People who run clean gas and vacuum lines in laboratories and semiconductor plants need a hand-operated, straight-through shut-off valve for nitrogen, argon and helium. Air leaking in, grease vapour or shed particles spoil their product. The valve works some ten times a day, by a gloved hand, from in front of a panel or on a bracket. It must hold any setting. Its working parts must be renewable with the ends still coupled in the line.

We expect to sell 4,000 a year. The maker is a small precision machine shop. Dedicated tooling is limited to €25,000 in all, and there is one clean-room bench with two assemblers.

| Need | Target or limit |
|---|---|
| Pressure | Vacuum to 30 bar, from either end |
| Temperature | -30 to 80 °C |
| Flow, fully open | Cv at least 0.6 |
| Helium leak to air | At most 1 × 10⁻⁹ mbar l/s |
| Helium leak when shut | At most 1 × 10⁻⁸ mbar l/s |
| Gas side | No lubricant; metal faces Ra 0.25 µm or better |
| Closing torque | At most 1.5 N m at full pressure |
| Shut to fully open | At most 3 turns |
| Life | 25,000 openings |
| Length × width × height | 120 × 55 × 130 mm |
| Mass | At most 0.55 kg |
| Factory cost | At most €90 |

It must fit:

| Neighbour | Given sizes |
|---|---|
| Line, both ends on one axis | 1/2 in metal gasket face seal, female: 7/8-14 UNF, bead circle 14.5 mm, bore 10.2 mm, nut mouth 14.2 mm beyond the bead; gasket 19.8 × 11.2 × 0.7 mm |
| Panel | 19.6 mm hole, panel up to 6 mm thick |
| Bracket | Two M5 screws on a 25.4 mm circle, at 45° to the line, reaching 5 mm in |

## Design

**What the valve has to withstand**

I size for 34.4 bar (500 psi), which leaves margin over 30 bar. Three loads matter: gas on the stem seal, the force that closes the seat, and the clamp on the joint to air. Heights are from the mounting face, with the valve open.

**Keeping air and grease away from the gas**

1. *A metal bellows seals the stem.* A sliding O-ring lets helium permeate and puts a greased face in the gas. A metal diaphragm is simpler, but lifts only about 1 mm. To match a 7 mm passage (38.5 mm²) it needs a seat of 38.5 / (π × 1) = 12.3 mm. If the diaphragm is 25 mm across and a third of its area counts, gas pushes back with 560 N. A 12 × 8.4 mm bellows has a mean diameter of 10.2 mm: 82 mm² × 3.44 MPa = 282 N.

2. *The bellows is formed from tube.* A stack of thin discs would be shorter, but needs a weld at every inner and outer edge. Formed tube needs two end welds, which serves the cost aim. It has three 0.07 mm plies of 316L and 25 folds. It is at its free 26.5 mm when shut and 24 mm when open, so each fold moves 0.1 mm. Gas stays outside it; guide, balls and grease stay on the air side.

3. *The joint to air is metal on metal.* The bellows hangs from a weld ring with a 0.25 mm crest on a 19 mm circle, 14.9 mm² in all. At 50 N m the 15/16-20 bonnet nut gives about 50 / (0.2 × 0.0238) = 10.5 kN, or 700 MPa on the crest, which yields into the body's ledge. Gas outside the bellows and a hard 1.6 kN closing together lift with (284 - 82) × 3.44 + 1,600 = 2.3 kN.

**Getting straight-through flow past a seat**

4. *Two 7 mm drillings slant at 30°.* One falls from the inlet to below the seat, the other falls from the chamber above it to the outlet. Level drillings would put the two ends at different heights. Taking about ten velocity heads of loss, Cv = 29.9 × 0.276² / √10 = 0.72.

5. *Orifice 8 mm, lift 2.5 mm.* Swivel play may take 0.2 mm. At 2.3 mm the gap across the cone is 2.0 mm on a mean 7.0 mm diameter: 44 mm², still more than the drillings.

6. *The seat closes on PCTFE.* A steel seat 0.25 mm wide has 6.3 mm². At 300 MPa, plus gas, it needs 2.2 kN and at least 2.0 N m. The plastic cone touches first at the 8 mm edge and bears on up to 63 mm², out to 12 mm diameter. About 10 MPa there plus 282 N of gas makes 900 N.

**Turning the knob without twisting the bellows**

7. *The screw pushes through one 5 mm ball.* A stem fixed to the screw would twist the bellows. Three 2.5 mm balls in a stem groove pull it up again, against 24 N/mm × 2.5 mm = 60 N of bellows force and 8 N from vacuum.

8. *Thread 3/8-20 UN.* 2.5 / 1.27 = 2.0 turns when new, and 3.5 / 1.27 = 2.8 once the insert has lost 1 mm. The finer 3/8-24 UNF would then take 3.5 / 1.058 = 3.3 and miss the three-turn limit. With the ball's friction at 0.9 mm, torque is 900 × (1.27 / 2π + µ × (4.35 / cos 30° + 0.9)) = 0.8 to 1.1 N m for µ of 0.12 to 0.18. The lead angle is 2.7° and the least friction angle 7.9°, so the thread holds any setting. At least 11.3 mm of full thread stays engaged over the 2.5 mm lift. The screw is hardened 17-4PH in a 316 bonnet, greased against galling.

9. *The knob is phenolic, 47.8 mm across.* 1.1 N m needs 46 N at its rim. The same shape in steel would weigh about 95 g more and take the valve to 0.58 kg. Aluminium would pass, but its 80 grooves would have to be cut; moulding gives them free.

**Making room for captive end nuts**

10. *Glands are welded on.* A nut with a 15.5 mm back bore cannot pass an 18.8 mm gland head, so it goes on before welding. Separate glands also shorten the body's blank from 80 to 33 mm: 0.31 kg of 316L instead of 0.76 kg.

11. *The line axis is 16.3 mm up.* A 27 mm hexagon is 31.2 mm over its corners, so the nut turns 0.7 mm clear of the bracket. It slides back until its rear is 14.55 mm from the valve axis, 0.55 mm clear of the bonnet nut's 28 mm collar, which bares the bead for a new gasket.

**Making 4,000 a year from bar**

- Body: milled from bar, since forging dies would eat the tooling money. Drillings are straight; seat and seal ledge are turned last in one chucking.
- Glands, stem, ring, tip adapter: turned 316L, electropolished; stem and ring have thin weld lips.
- End nuts, bonnet nut, panel nut: turned from stock hexagons in 316; the first two are silvered.
- Bonnet: bores step down from one end. Guide bushing: turned phosphor bronze.
- Tip insert and gasket: turned PCTFE, enclosed by steel against creep.
- Bellows: hydroformed. Knob: compression moulded over a knurled brass insert, with 1° draft.
- Label disc: blanked aluminium.
- Bought: balls, DIN 7993 A10 snap ring, ISO 4026 M5 × 8 set screw.

**Putting it together around one stem unit**

1. Slide the nuts on the glands and weld these to the body, with argon inside. The seam is too near the block for an orbital head, so the body turns under a laser.
2. Weld the bellows to ring and stem; test with helium.
3. Roll the adapter's skirt over the insert. Screw the adapter into the stem over its gasket, to 1.5 N m.
4. Add greased bushing, thrust ball, actuator, three balls, retainer and snap ring. Screw on the bonnet.
5. Lower this unit into the body, stem raised, and tighten the bonnet nut to 50 N m.
6. Fit panel nut, knob, set screw and label; test seat and shell.

The unit is built apart from the body, so the two assemblers can work in parallel. It also comes out whole for service.

**Check against the brief**

| Target | Verdict |
|---|---|
| Vacuum to 30 bar | Chamber wall 3.44 × 17.5 / (2 × 2.25) = 13 MPa; the bonnet nut pulls the neck with 10,500 / 140 = 75 MPa, against 170 MPa yield; bellows to be proof tested |
| -30 to 80 °C | To be tested, above all the plastic seat |
| Cv 0.6 | Estimated 0.7; to be tested |
| Both leak rates | To be tested on every valve |
| Gas side | No lubricant: met. Shed particles to be counted at the outlet while cycling. Ra to be measured, also on the bellows, which is bright drawn tube and not electropolished |
| Closing torque 1.5 N m | Calculated 0.8 to 1.1 N m; to be tested |
| 3 turns | Met: 2.0 when new, 2.8 once the insert has lost the full 1 mm |
| 25,000 openings | Bellows estimate about 160,000 mean; to be tested, with the insert and the screw's thread |
| 120 × 55 × 130 mm | Met: 108.4 × 47.8 × 117.1 mm |
| 0.55 kg | Met: body 0.15, glands 0.045, end nuts 0.10, bonnet and its nuts 0.09, knob and insert 0.045, rest 0.05; about 0.48 kg |
| Line ends | Drawn to the given sizes; to be gauged |
| Panel | Met: 19.05 mm thread in the 19.6 mm hole; takes up to 8.6 mm, 6 asked |
| Bracket | Met: M5 threads 6.4 mm deep, 5 asked |
| €90 and tooling | Not costed: before release, parts and bench time at 4,000 a year must be priced, and the bellows and knob tools set against €25,000. Bar-made body, separate glands, formed bellows and moulded knob serve them |

Trade-offs, the first and last still open:

- A hard 1.5 N m closing can put 26 MPa on the insert, which may set when hot. It can lose about 1 mm before steel nears steel. Its creep at 80 °C must be worked out; if that uses up the 1 mm, the insert needs a stiffer plastic.
- The ring's crest yields once, so a new stem unit goes in when the body joint is remade.
- The knob must come off for panel mounting, and the panel must come off before the stem unit can. On a bracket the unit comes out with the ends coupled; behind a panel, the buyer must say whether the panel can be taken off.

design.py (build123d, millimetres) builds the pieces and their assembly, and ends with product, the parts list, where each made piece names the folder of its shop programs. Its other words: bodies: what moves as one, the first standing still; joins: how the copies of a body hold; joints: a tree, each at 0 in the pose drawn; flexible: thin and springy; stops: copies that meet at the end of a range; loops: pins that close a linkage; springs: their two ends; order: each copy with the way it comes from, and how far; show: about six seconds of the product at work; comes_out: pulls right out; yearly: how many are made in a year; spec: the ratings, loads, sizes and flows of such a product.

FILE: design.py
"""High-purity bellows-sealed valve with 1/2 in female face seal ends, standing fully open."""
from math import cos, radians, sin, tan

from build123d import *


# Threads: major diameter, pitch
END_THREAD, END_PITCH = 22.23, 1.814  # 7/8-14 UNF
PANEL_THREAD, PANEL_PITCH = 19.05, 1.27  # 3/4-20 UNEF, for a 19.6 panel hole
NECK_THREAD, NECK_PITCH = 23.81, 1.27  # 15/16-20 UNEF
SCREW_THREAD, SCREW_PITCH = 9.53, 1.27  # 3/8-20 UN: within three turns even when the insert is worn
M5, M5_PITCH, M5_CORE = 5, 0.8, 4.2

# Fits and edges
PLAY, EDGE = 0.05, 0.3
DRILL_POINT = 140
TEST_HOLE = 1.6
LIFT = 2.5
GREASE = "molybdenum disulphide grease"  # on the dry side only: the actuator's thread and back seat, all balls and the stem's guide

# Body
BLOCK_L, BLOCK_W, BLOCK_H, PORT_Z = 25.4, 28, 27.2, 16.3
STUB_X, STUB_CONE = 16.5, 2
STUB_DEPTH = 1.5
SPIGOT_D, SPIGOT_L = 12.7, 0.5  # centres the gland in the stub, and melts into the weld
COLLAR_D, COLLAR_TOP = 24, 29.2
NECK_TOP, NECK_RELIEF_D, NECK_RELIEF_W = 42.5, 22, 2.6
CHAMBER_D, CHAMBER_R, REGISTER_D, RING_Z = 17.5, 0.8, 20.5, 41.5
ORIFICE, ORIFICE_Z, SEAT_D, SEAT_Z, SEAT_ANGLE = 8, 4.2, 12, 16.7, 124
PASSAGE_D, PASSAGE_SLANT, PASSAGE_OFFSET, INLET_L, OUTLET_L = 7, 30, 0.3, 17.2, 11.5
BASE_CIRCLE, BASE_ANGLE, BASE_TAP, BASE_DRILL = 25.4, 45, 6.4, 9  # two M5 mounting holes
ARROW_AT, ARROW_L, ARROW_W, ARROW_HEAD, ARROW_DEPTH = (-1, 13.2), 9, 1.8, 1.9, 0.15

# Gland and female nut: 1/2 in metal gasket face seal
BEAD_X, BEAD_CIRCLE, BEAD_H, BEAD_W = 40, 14.5, 0.4, 1.8
GLAND_BORE, HEAD_D, HEAD_L = 10.2, 18.8, 5
GLAND_D, GLAND_L = 15.2, BEAD_X - STUB_X
NUT_AF, NUT_L, NUT_BORE, NUT_REACH = 27, 22.4, 15.5, 14.2
NUT_COLLAR_D, NUT_COLLAR_L, NUT_EDGE, NUT_MOUTH_D, NUT_MOUTH_L = 26.2, 3, 0.6, 22.8, 1.2
NUT_CORE, NUT_THREAD_FOOT = 20.4, 10  # the thread runs out short of the bead, where the plain core centres the 19.8 gasket
NUT_BEAD = NUT_L - NUT_REACH
NUT_WALL = NUT_BEAD - HEAD_L
CROWN = 120  # the cone that breaks a hexagon's corners

# Bellows
BELLOWS_OD, BELLOWS_ID, BELLOWS_FREE, PLY, PLIES, FOLDS = 12, 8.4, 26.5, 0.07, 3, 25
CUFF_L, PILOT_H = 1.4, 0.6  # its cuff is centred in the ring's bore, its lowest fold on the stem's pilot
LIP_T, LIP_H = 0.35, 0.8  # each end lies flush with a thin lip, so that an edge weld takes all plies

# Weld ring and guide bushing
RING_T, RING_HUB_H, RING_BORE = 2, 9.2, 13.2
LAND_D, LAND_W, LAND_H = 19, 0.25, 0.2  # the body seal: 50 N m on the bonnet nut flattens this bead's crest on the body's ledge
BUSH_BORE, BUSH_L, BUSH_FLANGE_T, BUSH_FLOAT = 6.35, 9, 3.2, 0.2  # the flange is shut in between ring and bonnet
WELD_ROOM_D, WELD_ROOM_H = 13.3, 1.3

# Bonnet
BONNET_Z = RING_Z + RING_T
BONNET_D, BONNET_H, BONNET_R, BONNET_THREAD_TOP = 16.8, 43.8, 1.8, 18.9
BONNET_HOLE, BONNET_SINK = 6.5, 7.6
FLANGE_D, FLANGE_T, BONNET_THREAD_FOOT = 22.2, 2.5, 5
BONNET_BORE, BONNET_BORE_L = 15, RING_HUB_H - RING_T + BUSH_FLANGE_T + BUSH_FLOAT  # takes the ring's hub and the bushing
SWIVEL_BORE, SWIVEL_BORE_L, BONNET_CORE, BONNET_TAP, BACK_SEAT = 13, 23.7, 8.3, 40, 41.7
VENT_Z = 20.1  # leak test port

# Bonnet nut and panel nut
UNION_AF, UNION_CORNERS, UNION_H, UNION_COLLAR_D, UNION_COLLAR_L, UNION_TURN = 28.58, 31.8, 18.5, 28, 2.2, 11
UNION_BORE, UNION_LIP, UNION_RELIEF_D, UNION_RELIEF_W = 19.3, 3.2, 24.2, 3
UNION_Z = BONNET_Z + FLANGE_T + UNION_LIP - UNION_H
PANEL_AF, PANEL_T, PANEL_Z, PANEL_TURN = 22.23, 3.4, 54.7, 26
PANEL_FACE_D = 23.4

# Tip insert, adapter and gasket
TIP_D, TIP_T, NOSE_D, NOSE_FLAT = 13.2, 1.6, 12, 6
NOSE_ANGLE = 120  # keener than the seat: it seals at the orifice's edge, and bears more widely as the load rises
ADAPTER_D, ADAPTER_H, FLATS_AF = 15.2, 4.2, 14
SKIRT_T, SKIRT_L, CRIMP_ANGLE = 0.35, 1.2, 60  # the skirt is rolled in on the insert's cone
TAKE_UP = 1  # what the insert may set or wear before the skirt nears the chamber's floor
TIP_Z = SEAT_Z + LIFT + TAKE_UP + SKIRT_L  # the insert's shoulder
STUD_L, STUD_END_D, STUD_SHANK_L = 8, 3.9, 2  # tightened to 1.5 N m
STUD_VENT, SIDE_VENT, SIDE_VENT_Z = 1.5, 1, 2.9  # open the tapped hole and the insert's back to the purge
GASKET_D, GASKET_BORE, GASKET_T = 6.9, 5.1, 0.7
RECESS_D, RECESS_L = 7.2, 0.6  # the gasket fills this recess round the stud's shank, and brakes the thread

# Stem
STEM_Z = TIP_Z + ADAPTER_H
STEM_L, STEM_D, FOOT_T, CORE_D, CORE_TOP = 37.8, BUSH_BORE - PLAY, 1.9, 7.9, 14
SHANK_BORE, SHANK_BORE_L, STEM_TAP, STEM_DRILL = 5.3, 2.8, 9.4, 11.8
HOLD_AF, HOLD_Z, HOLD_H = 5, 28.2, 4  # dry flats that hold the stem while the adapter is turned
GROOVE_Z, GROOVE_R, SOCKET_D = 34.4, 1.35, 4.6
GROOVE_SLACK = 0.5  # lies under the balls and keeps the closing load off them; they pull after 0.2 of end play
THRUST_BALL, SWIVEL_BALL, SWIVEL_COUNT, SWIVEL_R = 5, 2.5, 3, 3.7
BELLOWS_Z = STEM_Z + FOOT_T
BELLOWS_L = RING_Z + RING_HUB_H + LIP_H - BELLOWS_Z

# Actuator screw and ball retainer
SHAFT_BORE = 6.35
SHAFT_D = SHAFT_BORE - PLAY
SCREW_Z, SCREW_L = 57.7, 50.1
CUP_D, CUP_H, CUP_BORE, CUP_RIM_D, CUP_RIM_H, BALL_HOLE = 10, 9, 6.5, 11.5, 0.8, 2.6
SCREW_NECK_D, SCREW_THREAD_FOOT, SCREW_THREAD_TOP = 7.8, 11.2, 24.2
FLAT_Y, FLAT_L = 2.4, 10
RETAINER_D, RETAINER_L = 12, 5  # slips over the balls
CLIP_WIRE, CLIP_GAP, CLIP_GROOVE_R, CLIP_Z = 0.8, 23, 0.5, 6.3  # snap ring DIN 7993 A10, its gap in degrees

# Knob
KNOB_Z, KNOB_D, KNOB_H, RIM_T, HUB_D, KNOB_R, DRAFT = 95.8, 47.8, 21.3, 8.3, 25, 1, 1
FLUTES, FLUTE_SIDE = 80, 0.8  # vee grooves
LABEL_D, LABEL_T, WELL_D, WELL_DEPTH = 39, 0.3, 39.5, 0.9
HOLLOW_D, HOLLOW_DEPTH = 39, 3
INSERT_D, INSERT_L = 18, 13
SET_Z, SET_L, SET_KEY, SET_SOCKET, SET_HOLE, SET_HOLE_END = 5.5, 8, 2.5, 3, 5.5, 8.5

UP = (Align.CENTER, Align.CENTER, Align.MIN)


def cone(large, small=0, angle=DRILL_POINT):
    """Height of a cone between two diameters."""
    return (large - small) / 2 / tan(radians(angle / 2))


def drafted(height):
    """What a moulded diameter gains over a height."""
    return 2 * height * tan(radians(DRAFT))


def half_section(*points):
    """The face to revolve about Z, from (diameter, height) corners."""
    return Face(Wire.make_polygon([(d / 2, 0, z) for d, z in points]))


def drilling(diameter, depth):
    """The room that a drill leaves, point up."""
    return Solid.revolve(half_section((0, 0), (diameter, 0), (diameter, depth), (0, depth + cone(diameter))), 360, Axis.Z)


def rims(part, diameter):
    """A part's round edges of one diameter, from the bottom up."""
    return part.edges().filter_by(GeomType.CIRCLE).filter_by(lambda e: abs(2 * e.radius - diameter) < 0.01).sort_by(Axis.Z)


SWIVEL_Z = STEM_Z + GROOVE_Z + GROOVE_SLACK / 2
THRUST_Z = STEM_Z + STEM_L - SOCKET_D / 2 + THRUST_BALL / 2 / sin(radians(45))
CUP_DEPTH = THRUST_Z + THRUST_BALL / 2 / sin(radians(DRILL_POINT / 2)) - cone(CUP_BORE) - SCREW_Z
STOP_Z = BONNET_Z + BACK_SEAT + cone(BONNET_CORE, SCREW_NECK_D) - SCREW_Z
CRIMP_H = cone(TIP_D, NOSE_D, CRIMP_ANGLE)
NOSE_L = TIP_Z - LIFT - SEAT_Z + cone(SEAT_D, ORIFICE, SEAT_ANGLE) - cone(NOSE_D, ORIFICE, NOSE_ANGLE)
NOSE_END = NOSE_L + cone(NOSE_D, NOSE_FLAT, NOSE_ANGLE)
ARROW_SIDE = [(-ARROW_L / 2, ARROW_W / 2), (ARROW_L / 2 - ARROW_HEAD, ARROW_W / 2), (ARROW_L / 2 - ARROW_HEAD, ARROW_HEAD)]
ARROW = [*ARROW_SIDE, (ARROW_L / 2, 0), *[(x, -y) for x, y in reversed(ARROW_SIDE)]]


def passage(side):
    """The mouth of a slanted drilling, looking inward: the inlet (-1) falls, the outlet (1) rises."""
    slant = radians(PASSAGE_SLANT)
    return Plane((side * STUB_X, 0, PORT_Z + side * PASSAGE_OFFSET), z_dir=(-side * cos(slant), 0, side * sin(slant)))


def make_body():
    with BuildPart() as body:
        Box(BLOCK_L, BLOCK_W, BLOCK_H, align=UP)
        chamfer(body.edges(), EDGE)
        # Neck
        lead, foot = (NECK_THREAD - NECK_RELIEF_D) / 2, COLLAR_TOP + NECK_RELIEF_W
        revolve(half_section((0, BLOCK_H), (COLLAR_D, BLOCK_H), (COLLAR_D, COLLAR_TOP), (NECK_RELIEF_D, COLLAR_TOP), (NECK_RELIEF_D, foot),
                             (NECK_THREAD, foot), (NECK_THREAD, NECK_TOP - lead), (NECK_RELIEF_D, NECK_TOP), (0, NECK_TOP)))
        chamfer(rims(body, COLLAR_D)[-1], EDGE)
        # Weld stubs
        for side in (-1, 1):
            with Locations(Plane((side * BLOCK_L / 2, 0, PORT_Z), z_dir=(side, 0, 0))):
                Cone(GLAND_D / 2 + STUB_CONE, GLAND_D / 2, STUB_CONE, align=UP)
                Cylinder(GLAND_D / 2, STUB_X - BLOCK_L / 2, align=UP)
            with Locations(Plane((side * STUB_X, 0, PORT_Z), z_dir=(-side, 0, 0))):
                add(drilling(GLAND_BORE, STUB_DEPTH), mode=Mode.SUBTRACT)
                Cylinder(SPIGOT_D / 2, SPIGOT_L, align=UP, mode=Mode.SUBTRACT)
        # Chamber, seat and passages
        with Locations((0, 0, NECK_TOP)):
            CounterBoreHole(CHAMBER_D / 2, REGISTER_D / 2, NECK_TOP - RING_Z, NECK_TOP - SEAT_Z)
        fillet(rims(body, CHAMBER_D)[0], CHAMBER_R)
        revolve(half_section((0, SEAT_Z), (SEAT_D, SEAT_Z), (ORIFICE, SEAT_Z - cone(SEAT_D, ORIFICE, SEAT_ANGLE)),
                             (ORIFICE, ORIFICE_Z), (0, ORIFICE_Z - cone(ORIFICE))), mode=Mode.SUBTRACT)
        for side, length in ((-1, INLET_L), (1, OUTLET_L)):
            with BuildSketch(passage(side)):
                Circle(PASSAGE_D / 2)
            extrude(amount=length, mode=Mode.SUBTRACT)
        with PolarLocations(BASE_CIRCLE / 2, 2, BASE_ANGLE):
            Cylinder(M5 / 2, BASE_TAP, align=UP, mode=Mode.SUBTRACT)
            add(drilling(M5_CORE, BASE_DRILL), mode=Mode.SUBTRACT)
        # The engraved arrow tells inlet from outlet; its vee line is drawn flat
        with BuildSketch(Plane.XZ.offset(BLOCK_W / 2)):
            with Locations(ARROW_AT):
                arrow = Polygon(*reversed(ARROW), align=None)
            offset(arrow, ARROW_DEPTH)
            offset(arrow, -ARROW_DEPTH, mode=Mode.SUBTRACT)
        extrude(amount=-ARROW_DEPTH, mode=Mode.SUBTRACT)
    return body.part


def make_gland():
    face, shoulder, spigot = GLAND_L - BEAD_H, GLAND_L - HEAD_L, SPIGOT_D - PLAY
    with BuildPart() as gland:
        revolve(half_section((GLAND_BORE, -SPIGOT_L), (spigot, -SPIGOT_L), (spigot, 0), (GLAND_D, 0), (GLAND_D, shoulder),
                             (HEAD_D, shoulder), (HEAD_D, face), (GLAND_BORE, face)))
        chamfer(rims(gland, HEAD_D)[-1], EDGE)
        with BuildSketch(Plane.XZ):  # sealing bead
            with BuildLine():
                bead = ThreePointArc(((BEAD_CIRCLE - BEAD_W) / 2, face), (BEAD_CIRCLE / 2, GLAND_L), ((BEAD_CIRCLE + BEAD_W) / 2, face))
                Line(bead @ 1, bead @ 0)
            make_face()
        revolve()
    return gland.part


def make_female_nut():
    wide, face = 1.2 * NUT_AF, NUT_AF - EDGE
    with BuildPart() as nut:
        with BuildSketch():
            RegularPolygon(NUT_AF / 2, 6, major_radius=False)
        extrude(amount=NUT_L)
        revolve(half_section((NUT_BORE, 0), (NUT_COLLAR_D, 0), (NUT_COLLAR_D, NUT_COLLAR_L), (wide, NUT_COLLAR_L + cone(wide, NUT_COLLAR_D, CROWN)),
                             (wide, NUT_L - cone(wide, face, CROWN)), (face, NUT_L), (NUT_BORE, NUT_L)), mode=Mode.INTERSECT)
        chamfer(rims(nut, NUT_COLLAR_D)[0], NUT_EDGE)
        with Locations((0, 0, NUT_L)):
            CounterBoreHole(END_THREAD / 2, NUT_MOUTH_D / 2, NUT_MOUTH_L, NUT_L - NUT_THREAD_FOOT)
        with Locations((0, 0, NUT_WALL)):
            Cylinder(NUT_CORE / 2, NUT_L, align=UP, mode=Mode.SUBTRACT)
        with BuildSketch(Plane((0, 0, NUT_BEAD), z_dir=(0, 1, 0))):
            Circle(TEST_HOLE / 2)
        extrude(amount=NUT_AF, mode=Mode.SUBTRACT)
    return nut.part


def make_bonnet():
    lead = (PANEL_THREAD - BONNET_D) / 2
    with BuildPart() as bonnet:
        revolve(half_section((0, 0), (FLANGE_D, 0), (FLANGE_D, FLANGE_T), (PANEL_THREAD, FLANGE_T), (PANEL_THREAD, BONNET_THREAD_TOP - lead),
                             (BONNET_D, BONNET_THREAD_TOP), (BONNET_D, BONNET_H), (0, BONNET_H)))
        fillet(rims(bonnet, BONNET_D)[-1], BONNET_R)
        Cylinder(BONNET_BORE / 2, BONNET_BORE_L, align=UP, mode=Mode.SUBTRACT)
        chamfer([rims(bonnet, BONNET_BORE)[0], rims(bonnet, FLANGE_D)[0]], EDGE)
        Cylinder(SWIVEL_BORE / 2, SWIVEL_BORE_L, align=UP, mode=Mode.SUBTRACT)
        Cylinder(SCREW_THREAD / 2, BONNET_TAP, align=UP, mode=Mode.SUBTRACT)
        add(drilling(BONNET_CORE, BACK_SEAT), mode=Mode.SUBTRACT)  # its cone is the open stop
        with Locations((0, 0, BONNET_H)):
            CounterSinkHole(BONNET_HOLE / 2, BONNET_SINK / 2, counter_sink_angle=90)
        with BuildSketch(Plane((0, 0, VENT_Z), z_dir=(0, 1, 0))):
            Circle(TEST_HOLE / 2)
        extrude(amount=BONNET_D, mode=Mode.SUBTRACT)
    return bonnet.part


def make_bonnet_nut():
    corner = UNION_COLLAR_L + cone(UNION_CORNERS, UNION_COLLAR_D, CROWN)
    with BuildPart() as nut:
        with BuildSketch():
            RegularPolygon(UNION_AF / 2, 6, major_radius=False)
        extrude(amount=UNION_H)
        end = [(UNION_BORE, 0), (UNION_COLLAR_D, 0), (UNION_COLLAR_D, UNION_COLLAR_L), (UNION_CORNERS, corner)]
        revolve(half_section(*end, *[(d, UNION_H - z) for d, z in reversed(end)]), mode=Mode.INTERSECT)
        collars = rims(nut, UNION_COLLAR_D)
        chamfer([collars[0], collars[-1]], EDGE)
        Cylinder(NECK_THREAD / 2, UNION_H - UNION_LIP, align=UP, mode=Mode.SUBTRACT)
        with Locations((0, 0, UNION_H - UNION_LIP - UNION_RELIEF_W)):
            Cylinder(UNION_RELIEF_D / 2, UNION_RELIEF_W, align=UP, mode=Mode.SUBTRACT)
    return nut.part


def make_panel_nut():
    wide = 1.2 * PANEL_AF
    corner = cone(wide, PANEL_FACE_D, CROWN)
    with BuildPart() as nut:
        with BuildSketch():
            RegularPolygon(PANEL_AF / 2, 6, major_radius=False)
        extrude(amount=PANEL_T)
        end = [(PANEL_THREAD, 0), (PANEL_FACE_D, 0), (wide, corner)]
        revolve(half_section(*end, *[(d, PANEL_T - z) for d, z in reversed(end)]), mode=Mode.INTERSECT)
    return nut.part


def make_weld_ring():
    rim, hub, lip, root = REGISTER_D - PLAY, BONNET_BORE - PLAY, BELLOWS_OD + 2 * LIP_T, LAND_W + 2 * LAND_H
    top = RING_HUB_H + LIP_H
    with BuildPart() as ring:  # the bellows reaches up through its hub
        revolve(half_section((RING_BORE, LAND_H), (LAND_D - root, LAND_H), (LAND_D - LAND_W, 0), (LAND_D + LAND_W, 0), (LAND_D + root, LAND_H),
                             (rim, LAND_H), (rim, RING_T), (hub, RING_T), (hub, RING_HUB_H), (lip, RING_HUB_H), (lip, top),
                             (BELLOWS_OD, top), (BELLOWS_OD, top - CUFF_L), (RING_BORE, top - CUFF_L - cone(RING_BORE, BELLOWS_OD, 90))))
        chamfer(rims(ring, hub)[-1], EDGE)
    return ring.part


def make_guide_bushing():
    flange = BONNET_BORE - PLAY
    with BuildPart() as bushing:  # its sleeve reaches down inside the bellows
        revolve(half_section((BUSH_BORE, -BUSH_L), (CORE_D, -BUSH_L), (CORE_D, WELD_ROOM_H), (WELD_ROOM_D, WELD_ROOM_H), (WELD_ROOM_D, 0),
                             (flange, 0), (flange, BUSH_FLANGE_T), (BUSH_BORE, BUSH_FLANGE_T)))
        chamfer([rims(bushing, CORE_D)[0], rims(bushing, flange)[-1]], EDGE)
    return bushing.part


def make_bellows():
    with BuildPart() as bellows:  # drawn as the envelope of its flat lower rim, its folds and its cuff
        Cylinder(BELLOWS_OD / 2, BELLOWS_L, align=UP)
        Hole(BELLOWS_ID / 2)
    return bellows.part


def make_stem():
    foot, under, pilot = BELLOWS_OD - 2 * LIP_H, FOOT_T - LIP_T, BELLOWS_ID - PLAY
    with BuildPart() as stem:
        revolve(half_section((0, 0), (foot, 0), (foot, under), (BELLOWS_OD, under), (BELLOWS_OD, FOOT_T),  # foot and weld lip
                             (pilot, FOOT_T), (pilot, FOOT_T + PILOT_H), (CORE_D, FOOT_T + PILOT_H), (CORE_D, CORE_TOP),
                             (STEM_D, CORE_TOP), (STEM_D, STEM_L), (SOCKET_D, STEM_L), (0, STEM_L - SOCKET_D / 2)))
        chamfer(rims(stem, STEM_D)[-1], EDGE)
        with BuildSketch(Plane.XZ), Locations((SWIVEL_R, GROOVE_Z)):
            SlotCenterToCenter(GROOVE_SLACK, 2 * GROOVE_R, rotation=90)
        revolve(mode=Mode.SUBTRACT)
        for diameter, depth in ((RECESS_D, RECESS_L), (SHANK_BORE, SHANK_BORE_L), (M5, STEM_TAP)):
            Cylinder(diameter / 2, depth, align=UP, mode=Mode.SUBTRACT)
        add(drilling(M5_CORE, STEM_DRILL), mode=Mode.SUBTRACT)
        with Locations((0, 0, HOLD_Z)), GridLocations(0, 2 * HOLD_AF, 1, 2):  # spanner flats
            Box(STEM_D, HOLD_AF, HOLD_H, align=UP, mode=Mode.SUBTRACT)
    return stem.part


def make_tip_adapter(crimped=True):
    top, lead, skirt, lean = ADAPTER_H + STUD_L, (M5 - STUD_END_D) / 2, TIP_D + 2 * SKIRT_T, radians(CRIMP_ANGLE / 2)
    rim = [(TIP_D, 0), (NOSE_D, -CRIMP_H), (NOSE_D + 2 * SKIRT_T * cos(lean), -CRIMP_H - SKIRT_T * sin(lean))]
    if not crimped:
        rim = [(TIP_D, -SKIRT_L), (skirt, -SKIRT_L)]
    with BuildPart() as adapter:
        revolve(half_section((STUD_VENT, TIP_T), (TIP_D, TIP_T), *rim, (skirt, 0), (ADAPTER_D, 0), (ADAPTER_D, ADAPTER_H),
                             (M5, ADAPTER_H), (M5, top - lead), (STUD_END_D, top), (STUD_VENT, top)))
        with GridLocations(0, 2 * FLATS_AF, 1, 2):  # spanner flats, open at both ends and wider than the bellows
            Box(ADAPTER_D, FLATS_AF, ADAPTER_H, align=UP, mode=Mode.SUBTRACT)
        with BuildSketch(Plane((0, 0, SIDE_VENT_Z), z_dir=(0, 1, 0))):
            Circle(SIDE_VENT / 2)
        extrude(amount=FLATS_AF, mode=Mode.SUBTRACT)
    return adapter.part


def make_tip_insert():
    with BuildPart() as tip:
        revolve(half_section((0, -NOSE_END), (NOSE_FLAT, -NOSE_END), (NOSE_D, -NOSE_L), (NOSE_D, -CRIMP_H), (TIP_D, 0), (TIP_D, TIP_T), (0, TIP_T)))
        chamfer(rims(tip, TIP_D)[-1], EDGE)
    return tip.part


def make_tip_gasket(squeezed=True):
    diameter, bore, thickness = (RECESS_D - PLAY, M5 + PLAY, RECESS_L) if squeezed else (GASKET_D, GASKET_BORE, GASKET_T)
    with BuildPart() as gasket:
        Cylinder(diameter / 2, thickness, align=UP)
        Hole(bore / 2)
    return gasket.part


def make_actuator():
    cup, lead = CUP_D - PLAY, (SCREW_THREAD - SCREW_NECK_D) / 2
    with BuildPart() as actuator:
        revolve(half_section((0, 0), (CUP_RIM_D, 0), (CUP_RIM_D, CUP_RIM_H), (cup, CUP_RIM_H), (cup, CUP_H), (SCREW_NECK_D, CUP_H),
                             (SCREW_NECK_D, SCREW_THREAD_FOOT), (SCREW_THREAD, SCREW_THREAD_FOOT), (SCREW_THREAD, SCREW_THREAD_TOP - lead),
                             (SCREW_NECK_D, SCREW_THREAD_TOP), (SCREW_NECK_D, STOP_Z), (SHAFT_D, STOP_Z + cone(SCREW_NECK_D, SHAFT_D)),
                             (SHAFT_D, SCREW_L), (0, SCREW_L)))
        chamfer(rims(actuator, cup)[-1], (cup - SCREW_THREAD) / 2)
        chamfer(rims(actuator, SHAFT_D)[-1], EDGE)
        add(drilling(CUP_BORE, CUP_DEPTH), mode=Mode.SUBTRACT)  # its cone takes the thrust ball
        with Locations((0, 0, CLIP_Z)):
            Torus((CUP_D - CLIP_WIRE) / 2 + CLIP_GROOVE_R, CLIP_GROOVE_R, mode=Mode.SUBTRACT)
        with Locations((0, 0, SWIVEL_Z - SCREW_Z)), PolarLocations(0, SWIVEL_COUNT):
            Cylinder(BALL_HOLE / 2, CUP_D, rotation=(0, 90, 0), align=UP, mode=Mode.SUBTRACT)
        with Locations((0, FLAT_Y + SHAFT_D / 2, SCREW_L - FLAT_L)):  # flat for the set screw
            Box(SHAFT_D, SHAFT_D, FLAT_L, align=UP, mode=Mode.SUBTRACT)
    return actuator.part


def make_ball_retainer():
    with BuildPart() as retainer:
        Cylinder(RETAINER_D / 2, RETAINER_L, align=UP)
        Hole(CUP_D / 2)
        chamfer(rims(retainer, CUP_D)[0], EDGE)
    return retainer.part


def make_knob(drilled=True):
    under, widest, floor = KNOB_H - RIM_T, KNOB_H - KNOB_R, KNOB_H - WELL_DEPTH
    roof, rim_foot = under + HOLLOW_DEPTH, KNOB_D - drafted(widest - under)
    with BuildPart() as knob:
        revolve(half_section((0, 0), (HUB_D, 0), (HUB_D + drafted(roof), roof), (HOLLOW_D - drafted(HOLLOW_DEPTH), roof), (HOLLOW_D, under),
                             (rim_foot, under), (KNOB_D, widest), (KNOB_D - 2 * KNOB_R, KNOB_H), (WELL_D + drafted(WELL_DEPTH), KNOB_H),
                             (WELL_D, floor), (0, floor)))
        hollow = knob.edges().filter_by_position(Axis.Z, roof - EDGE, roof + EDGE)
        fillet(hollow + rims(knob, HUB_D) + rims(knob, rim_foot) + rims(knob, KNOB_D - 2 * KNOB_R), KNOB_R)
        with Locations((0, 0, widest)), PolarLocations(KNOB_D / 2, FLUTES), Locations(Rot(Y=DRAFT)):
            Box(FLUTE_SIDE, FLUTE_SIDE, 2 * RIM_T, rotation=(0, 0, 45), mode=Mode.SUBTRACT)
        Cylinder(INSERT_D / 2, INSERT_L, align=UP, mode=Mode.SUBTRACT)
        if drilled:
            with Locations(Plane((0, SET_HOLE_END, SET_Z), z_dir=(0, 1, 0))):
                Cylinder(SET_HOLE / 2, HUB_D, align=UP, mode=Mode.SUBTRACT)
    return knob.part


def make_knob_insert(drilled=True):
    with BuildPart() as insert:  # a diamond knurl keys it in the knob; drawn plain
        Cylinder(INSERT_D / 2, INSERT_L, align=UP)
        Hole(SHAFT_BORE / 2)
        if drilled:  # after moulding, through the knob's hub; that drill's point leaves the countersink
            with Locations(Plane((0, SET_HOLE_END, SET_Z), z_dir=(0, 1, 0))):
                CounterSinkHole(M5 / 2, SET_HOLE / 2, SET_HOLE_END, counter_sink_angle=118)
    return insert.part


def make_label_disc():
    with BuildPart() as disc:
        Cylinder(LABEL_D / 2, LABEL_T, align=UP)
    return disc.part


def make_set_screw():
    with BuildPart() as screw:  # ISO 4026
        with Locations((0, 0, -SET_L)):
            Cylinder(M5 / 2, SET_L, align=UP)
        chamfer(rims(screw, M5)[0], 2 * EDGE)
        with BuildSketch():
            RegularPolygon(SET_KEY / 2, 6, major_radius=False)
        extrude(amount=-SET_SOCKET, mode=Mode.SUBTRACT)
    return screw.part


def make_snap_ring():
    with BuildPart() as ring:  # DIN 7993 A
        Torus(CUP_D / 2, CLIP_WIRE / 2, major_angle=360 - CLIP_GAP, align=None)
    return ring.part


def make_ball(diameter):
    with BuildPart() as ball:
        Sphere(diameter / 2)
    return ball.part


def port(side, x):
    """A place on the line's axis, looking outward."""
    return Plane((side * x, 0, PORT_Z), x_dir=(0, side, 0), z_dir=(side, 0, 0)).location


if __name__ == "__main__":
    gland, female_nut, swivel_ball = make_gland(), make_female_nut(), make_ball(SWIVEL_BALL)
    assembly = Compound(children=[
        Location() * make_body(),  # Body-1
        *[port(side, STUB_X) * gland for side in (-1, 1)],  # Gland
        *[port(side, BEAD_X - NUT_BEAD) * female_nut for side in (-1, 1)],  # Female nut
        Location((0, 0, TIP_Z)) * make_tip_insert(),  # Tip insert-1
        Location((0, 0, TIP_Z)) * make_tip_adapter(),  # Tip adapter-1
        Location((0, 0, STEM_Z)) * make_tip_gasket(),  # Tip gasket-1
        Location((0, 0, STEM_Z)) * make_stem(),  # Stem-1
        Location((0, 0, BELLOWS_Z)) * make_bellows(),  # Bellows-1
        Location((0, 0, RING_Z)) * make_weld_ring(),  # Weld ring-1
        Location((0, 0, RING_Z + RING_HUB_H)) * make_guide_bushing(),  # Guide bushing-1
        Location((0, 0, THRUST_Z)) * make_ball(THRUST_BALL),  # Thrust ball-1
        Location((0, 0, SCREW_Z)) * make_actuator(),  # Actuator-1
        *[Location((0, 0, SWIVEL_Z)) * place * swivel_ball for place in PolarLocations(SWIVEL_R, SWIVEL_COUNT)],  # Swivel ball
        Location((0, 0, SCREW_Z + CUP_RIM_H)) * make_ball_retainer(),  # Ball retainer-1
        Location((0, 0, SCREW_Z + CLIP_Z)) * make_snap_ring(),  # Snap ring-1
        Location((0, 0, BONNET_Z)) * make_bonnet(),  # Bonnet-1
        Location((0, 0, UNION_Z), (0, 0, UNION_TURN)) * make_bonnet_nut(),  # Bonnet nut-1
        Location((0, 0, PANEL_Z), (0, 0, PANEL_TURN)) * make_panel_nut(),  # Panel nut-1
        Location((0, 0, KNOB_Z)) * make_knob_insert(),  # Knob insert-1
        Location((0, 0, KNOB_Z)) * make_knob(),  # Knob-1
        Location((0, FLAT_Y + SET_L, KNOB_Z + SET_Z), (-90, 0, 0)) * make_set_screw(),  # Set screw-1
        Location((0, 0, KNOB_Z + KNOB_H - WELL_DEPTH)) * make_label_disc(),  # Label disc-1
    ])


def made(folder, material, finish, *threads, **more):
    return {"folder": folder, "material": material, "finish": finish, "threads": list(threads), **more}


def thread(male, d, pitch, low, high):
    return {"male": male, "d": d, "pitch": pitch, "from": [0, 0, low], "to": [0, 0, high]}


def put(copy, way, travel):
    return {"put": [copy], "from": way, "travel": travel}


WET, DRY = "stainless steel 316L", "stainless steel 316"
ABOVE, BELOW = [0, 0, 1], [0, 0, -1]
BAR = 34.4
SHUT = -360 * LIFT / SCREW_PITCH
PANEL_DOWN = -360 * (PANEL_Z - UNION_Z - UNION_H) / PANEL_PITCH
PANEL_UP = 360 * (BONNET_Z + BONNET_THREAD_TOP + PANEL_PITCH - PANEL_Z) / PANEL_PITCH
NUT_BACK = BLOCK_L / 2 + STUB_CONE - (NUT_BORE - GLAND_D) / 2 - (BEAD_X - NUT_BEAD)
ENDS = [(1, -1, "inlet nut"), (2, 1, "outlet nut")]

product = {
    "name": "High-purity bellows-sealed valve, 1/2 in female face seal",
    "yearly": 4000,
    "pieces": {
        "Body": made("body", WET, "stainless", thread(True, NECK_THREAD, NECK_PITCH, COLLAR_TOP + NECK_RELIEF_W, NECK_TOP)),
        "Gland": made("gland", WET, "stainless"),
        "Female nut": made("female_nut", DRY, "stainless", thread(False, END_THREAD, END_PITCH, NUT_THREAD_FOOT, NUT_L - NUT_MOUTH_L), inside="silver"),
        "Tip insert": made("tip_insert", "PCTFE", "white plastic"),
        "Tip adapter": made("tip_adapter", WET, "stainless", thread(True, M5, M5_PITCH, ADAPTER_H + STUD_SHANK_L, ADAPTER_H + STUD_L), set=True),
        "Tip gasket": made("tip_gasket", "PCTFE", "white plastic", set=True),  # no tool sets it: it flows cold as the adapter is tightened
        "Stem": made("stem", WET, "stainless", thread(False, M5, M5_PITCH, SHANK_BORE_L, STEM_TAP)),
        "Bellows": made("bellows", WET, "stainless"),
        "Weld ring": made("weld_ring", WET, "stainless"),
        "Guide bushing": made("guide_bushing", "phosphor bronze", "bronze"),
        "Actuator": made("actuator", "stainless steel 17-4PH", "stainless", thread(True, SCREW_THREAD, SCREW_PITCH, SCREW_THREAD_FOOT, SCREW_THREAD_TOP)),
        "Ball retainer": made("ball_retainer", DRY, "stainless"),
        "Bonnet": made("bonnet", DRY, "stainless", thread(True, PANEL_THREAD, PANEL_PITCH, BONNET_THREAD_FOOT, BONNET_THREAD_TOP),
                       thread(False, SCREW_THREAD, SCREW_PITCH, BONNET_BORE_L, BONNET_TAP)),
        "Bonnet nut": made("bonnet_nut", DRY, "silver", thread(False, NECK_THREAD, NECK_PITCH, 0, UNION_H - UNION_LIP - UNION_RELIEF_W)),
        "Panel nut": made("panel_nut", DRY, "stainless", thread(False, PANEL_THREAD, PANEL_PITCH, 0, PANEL_T)),
        "Knob insert": made("knob_insert", "brass C360", "brass"),
        "Knob": made("knob", "bakelite", "black plastic"),
        "Label disc": made("label_disc", "aluminium 1050-H14", "aluminium"),
        "Thrust ball": {"bought": "BALL 5", "material": "stainless steel 440C"},
        "Swivel ball": {"bought": "BALL 2.5", "material": "bearing steel 100Cr6"},
        "Snap ring": {"bought": "round wire snap ring DIN 7993 A10, on a shaft 10, wire 0.8", "material": "spring steel", "finish": "steel, oiled",
                      "grams": 0.12, "flexible": True},
        "Set screw": {"bought": "ISO4026 M5x8"},  # fitted with thread locker
    },
    "bodies": {
        "frame": ["Body-1"],
        "spindle": ["Actuator-1", "Ball retainer-1", "Snap ring-1", "Swivel ball-1", "Swivel ball-2", "Swivel ball-3",
                    "Knob insert-1", "Knob-1", "Set screw-1", "Label disc-1"],
        "stem": ["Stem-1", "Tip adapter-1", "Tip insert-1", "Tip gasket-1", "Thrust ball-1"],
        "panel nut": ["Panel nut-1"],
        **{name: [f"Female nut-{n}"] for n, side, name in ENDS},
    },
    "joins": [
        ["Gland-1", "Body-1", "weld"], ["Gland-2", "Body-1", "weld"],  # right through and flush: the body turns under a laser, with argon inside
        ["Bellows-1", "Weld ring-1", "weld"],
        ["Tip adapter-1", "Tip insert-1", "crimp"],
        ["Snap ring-1", "Actuator-1", "snap"],
        ["Knob-1", "Knob insert-1", "overmould"],
        ["Label disc-1", "Knob-1", "glue"],
    ],
    "joints": [
        {"name": "knob", "type": "screw", "on": "frame", "moves": "spindle", "at": [0, 0, SCREW_Z + SCREW_THREAD_FOOT], "axis": ABOVE,
         "pitch": SCREW_PITCH, "range": [SHUT, 0]},  # ends where the insert touches; its squeeze is left out
        {"name": "lift", "type": "slide", "on": "frame", "moves": "stem", "at": [0, 0, BONNET_Z], "axis": ABOVE, "range": [-LIFT, 0]},
        {"name": "panel nut", "type": "screw", "on": "frame", "moves": "panel nut", "at": [0, 0, PANEL_Z], "axis": ABOVE,
         "pitch": PANEL_PITCH, "range": [PANEL_DOWN, PANEL_UP], "comes_out": True},
        *[{"name": name, "type": "turn-slide", "on": "frame", "moves": name, "at": [side * (BEAD_X - HEAD_L), 0, PORT_Z], "axis": [side, 0, 0],
           "range": [NUT_BACK, 0]} for n, side, name in ENDS],
    ],
    "loops": [{"between": ["spindle", "stem"], "at": [0, 0, SWIVEL_Z], "axis": ABOVE}],  # the ball swivel, without its end play
    "stops": [
        {"joint": "knob", "at": SHUT, "between": ["Tip insert-1", "Body-1"]},
        {"joint": "knob", "at": 0, "between": ["Actuator-1", "Bonnet-1"]},
        {"joint": "panel nut", "at": PANEL_DOWN, "between": ["Panel nut-1", "Bonnet nut-1"]},
        *[{"joint": f"{name}.slide", "at": 0, "between": [f"Female nut-{n}", f"Gland-{n}"]} for n, side, name in ENDS],
        *[{"joint": f"{name}.slide", "at": NUT_BACK, "between": [f"Female nut-{n}", "Body-1"]} for n, side, name in ENDS],
    ],
    # The bellows is the stem seal and no return spring: the screw drives both ways
    "springs": [{"copy": "Bellows-1", "from": ["stem", [0, 0, BELLOWS_Z]], "to": ["frame", [0, 0, BELLOWS_Z + BELLOWS_L]]}],
    "order": [  # threaded pieces are screwed along these straight moves
        {"put": ["Body-1"]},
        *[step for n, side, name in ENDS for step in (
            {"group": name, "steps": [{"put": [f"Gland-{n}"]}, put(f"Female nut-{n}", [-side, 0, 0], 45)]},
            put(f"@{name}", [side, 0, 0], 20))],
        {"group": "tip", "steps": [{"put": ["Tip insert-1"]}, put("Tip adapter-1", ABOVE, 10)]},
        {"group": "stem unit", "steps": [
            {"put": ["Weld ring-1"]}, put("Bellows-1", BELOW, 20), put("Stem-1", BELOW, 45), put("Tip gasket-1", BELOW, 10), put("@tip", BELOW, 15),
            put("Guide bushing-1", ABOVE, 25), put("Thrust ball-1", ABOVE, 10), put("Actuator-1", ABOVE, 20),  # these and the swivel go in greased
            *[put(f"Swivel ball-{n}", list(place.position), 10) for n, place in enumerate(PolarLocations(1, SWIVEL_COUNT), 1)],
            put("Ball retainer-1", ABOVE, 60), put("Snap ring-1", ABOVE, 60), put("Bonnet-1", ABOVE, 70)]},
        put("@stem unit", ABOVE, 35), put("Bonnet nut-1", ABOVE, 85), put("Panel nut-1", ABOVE, 60),
        {"group": "handle", "steps": [{"put": ["Knob insert-1"]}, put("Knob-1", ABOVE, 25)]},  # moulded over, not pushed on
        put("@handle", ABOVE, 20), put("Set screw-1", [0, 1, 0], 25), put("Label disc-1", ABOVE, 10),
    ],
    "show": [
        {"move": {"knob": SHUT}, "seconds": 2.5},
        {"move": {"knob": 0}, "seconds": 2.5},
        {"move": {f"{name}.slide": NUT_BACK for n, side, name in ENDS}, "seconds": 0.7},
        {"move": {f"{name}.{move}": to for n, side, name in ENDS for move, to in (("slide", 0), ("turn", 360))}, "seconds": 1},
    ],
    "spec": {
        "mates": [[f"Female nut-{n}", "face seal 1/2 female", [side * BEAD_X, 0, PORT_Z], [side, 0, 0]] for n, side, name in ENDS]
        + [["Bonnet-1", "3/4-20"], ["Body-1", "M5"]],
        "bar": BAR, "range_c": [-40, 93], "vacuum": ["Body-1"], "meets": ["N2", "Ar", "He"], "lubricant": GREASE,
        "wetted": ["Body-1", "Gland-1", "Gland-2", "Weld ring-1", "Bellows-1", "Stem-1", "Tip adapter-1", "Tip insert-1", "Tip gasket-1"],
        "flows": [{"of": "nitrogen", "bar": BAR, "in": [2 - BEAD_X, 0, PORT_Z], "out": [BEAD_X - 2, 0, PORT_Z],
                   "open": {"knob": 0}, "shut": {"knob": SHUT}, "bore": 7}],
        "work": [{"drive": "knob", "by": "hand", "out": "lift", "travel": LIFT, "newtons": 900}],  # gas on the bellows, and the seat load
        "loads": [{"in": "Body-1", "bar": BAR}, {"joint": "knob", "newton_metres": 1.5}],
    },
}
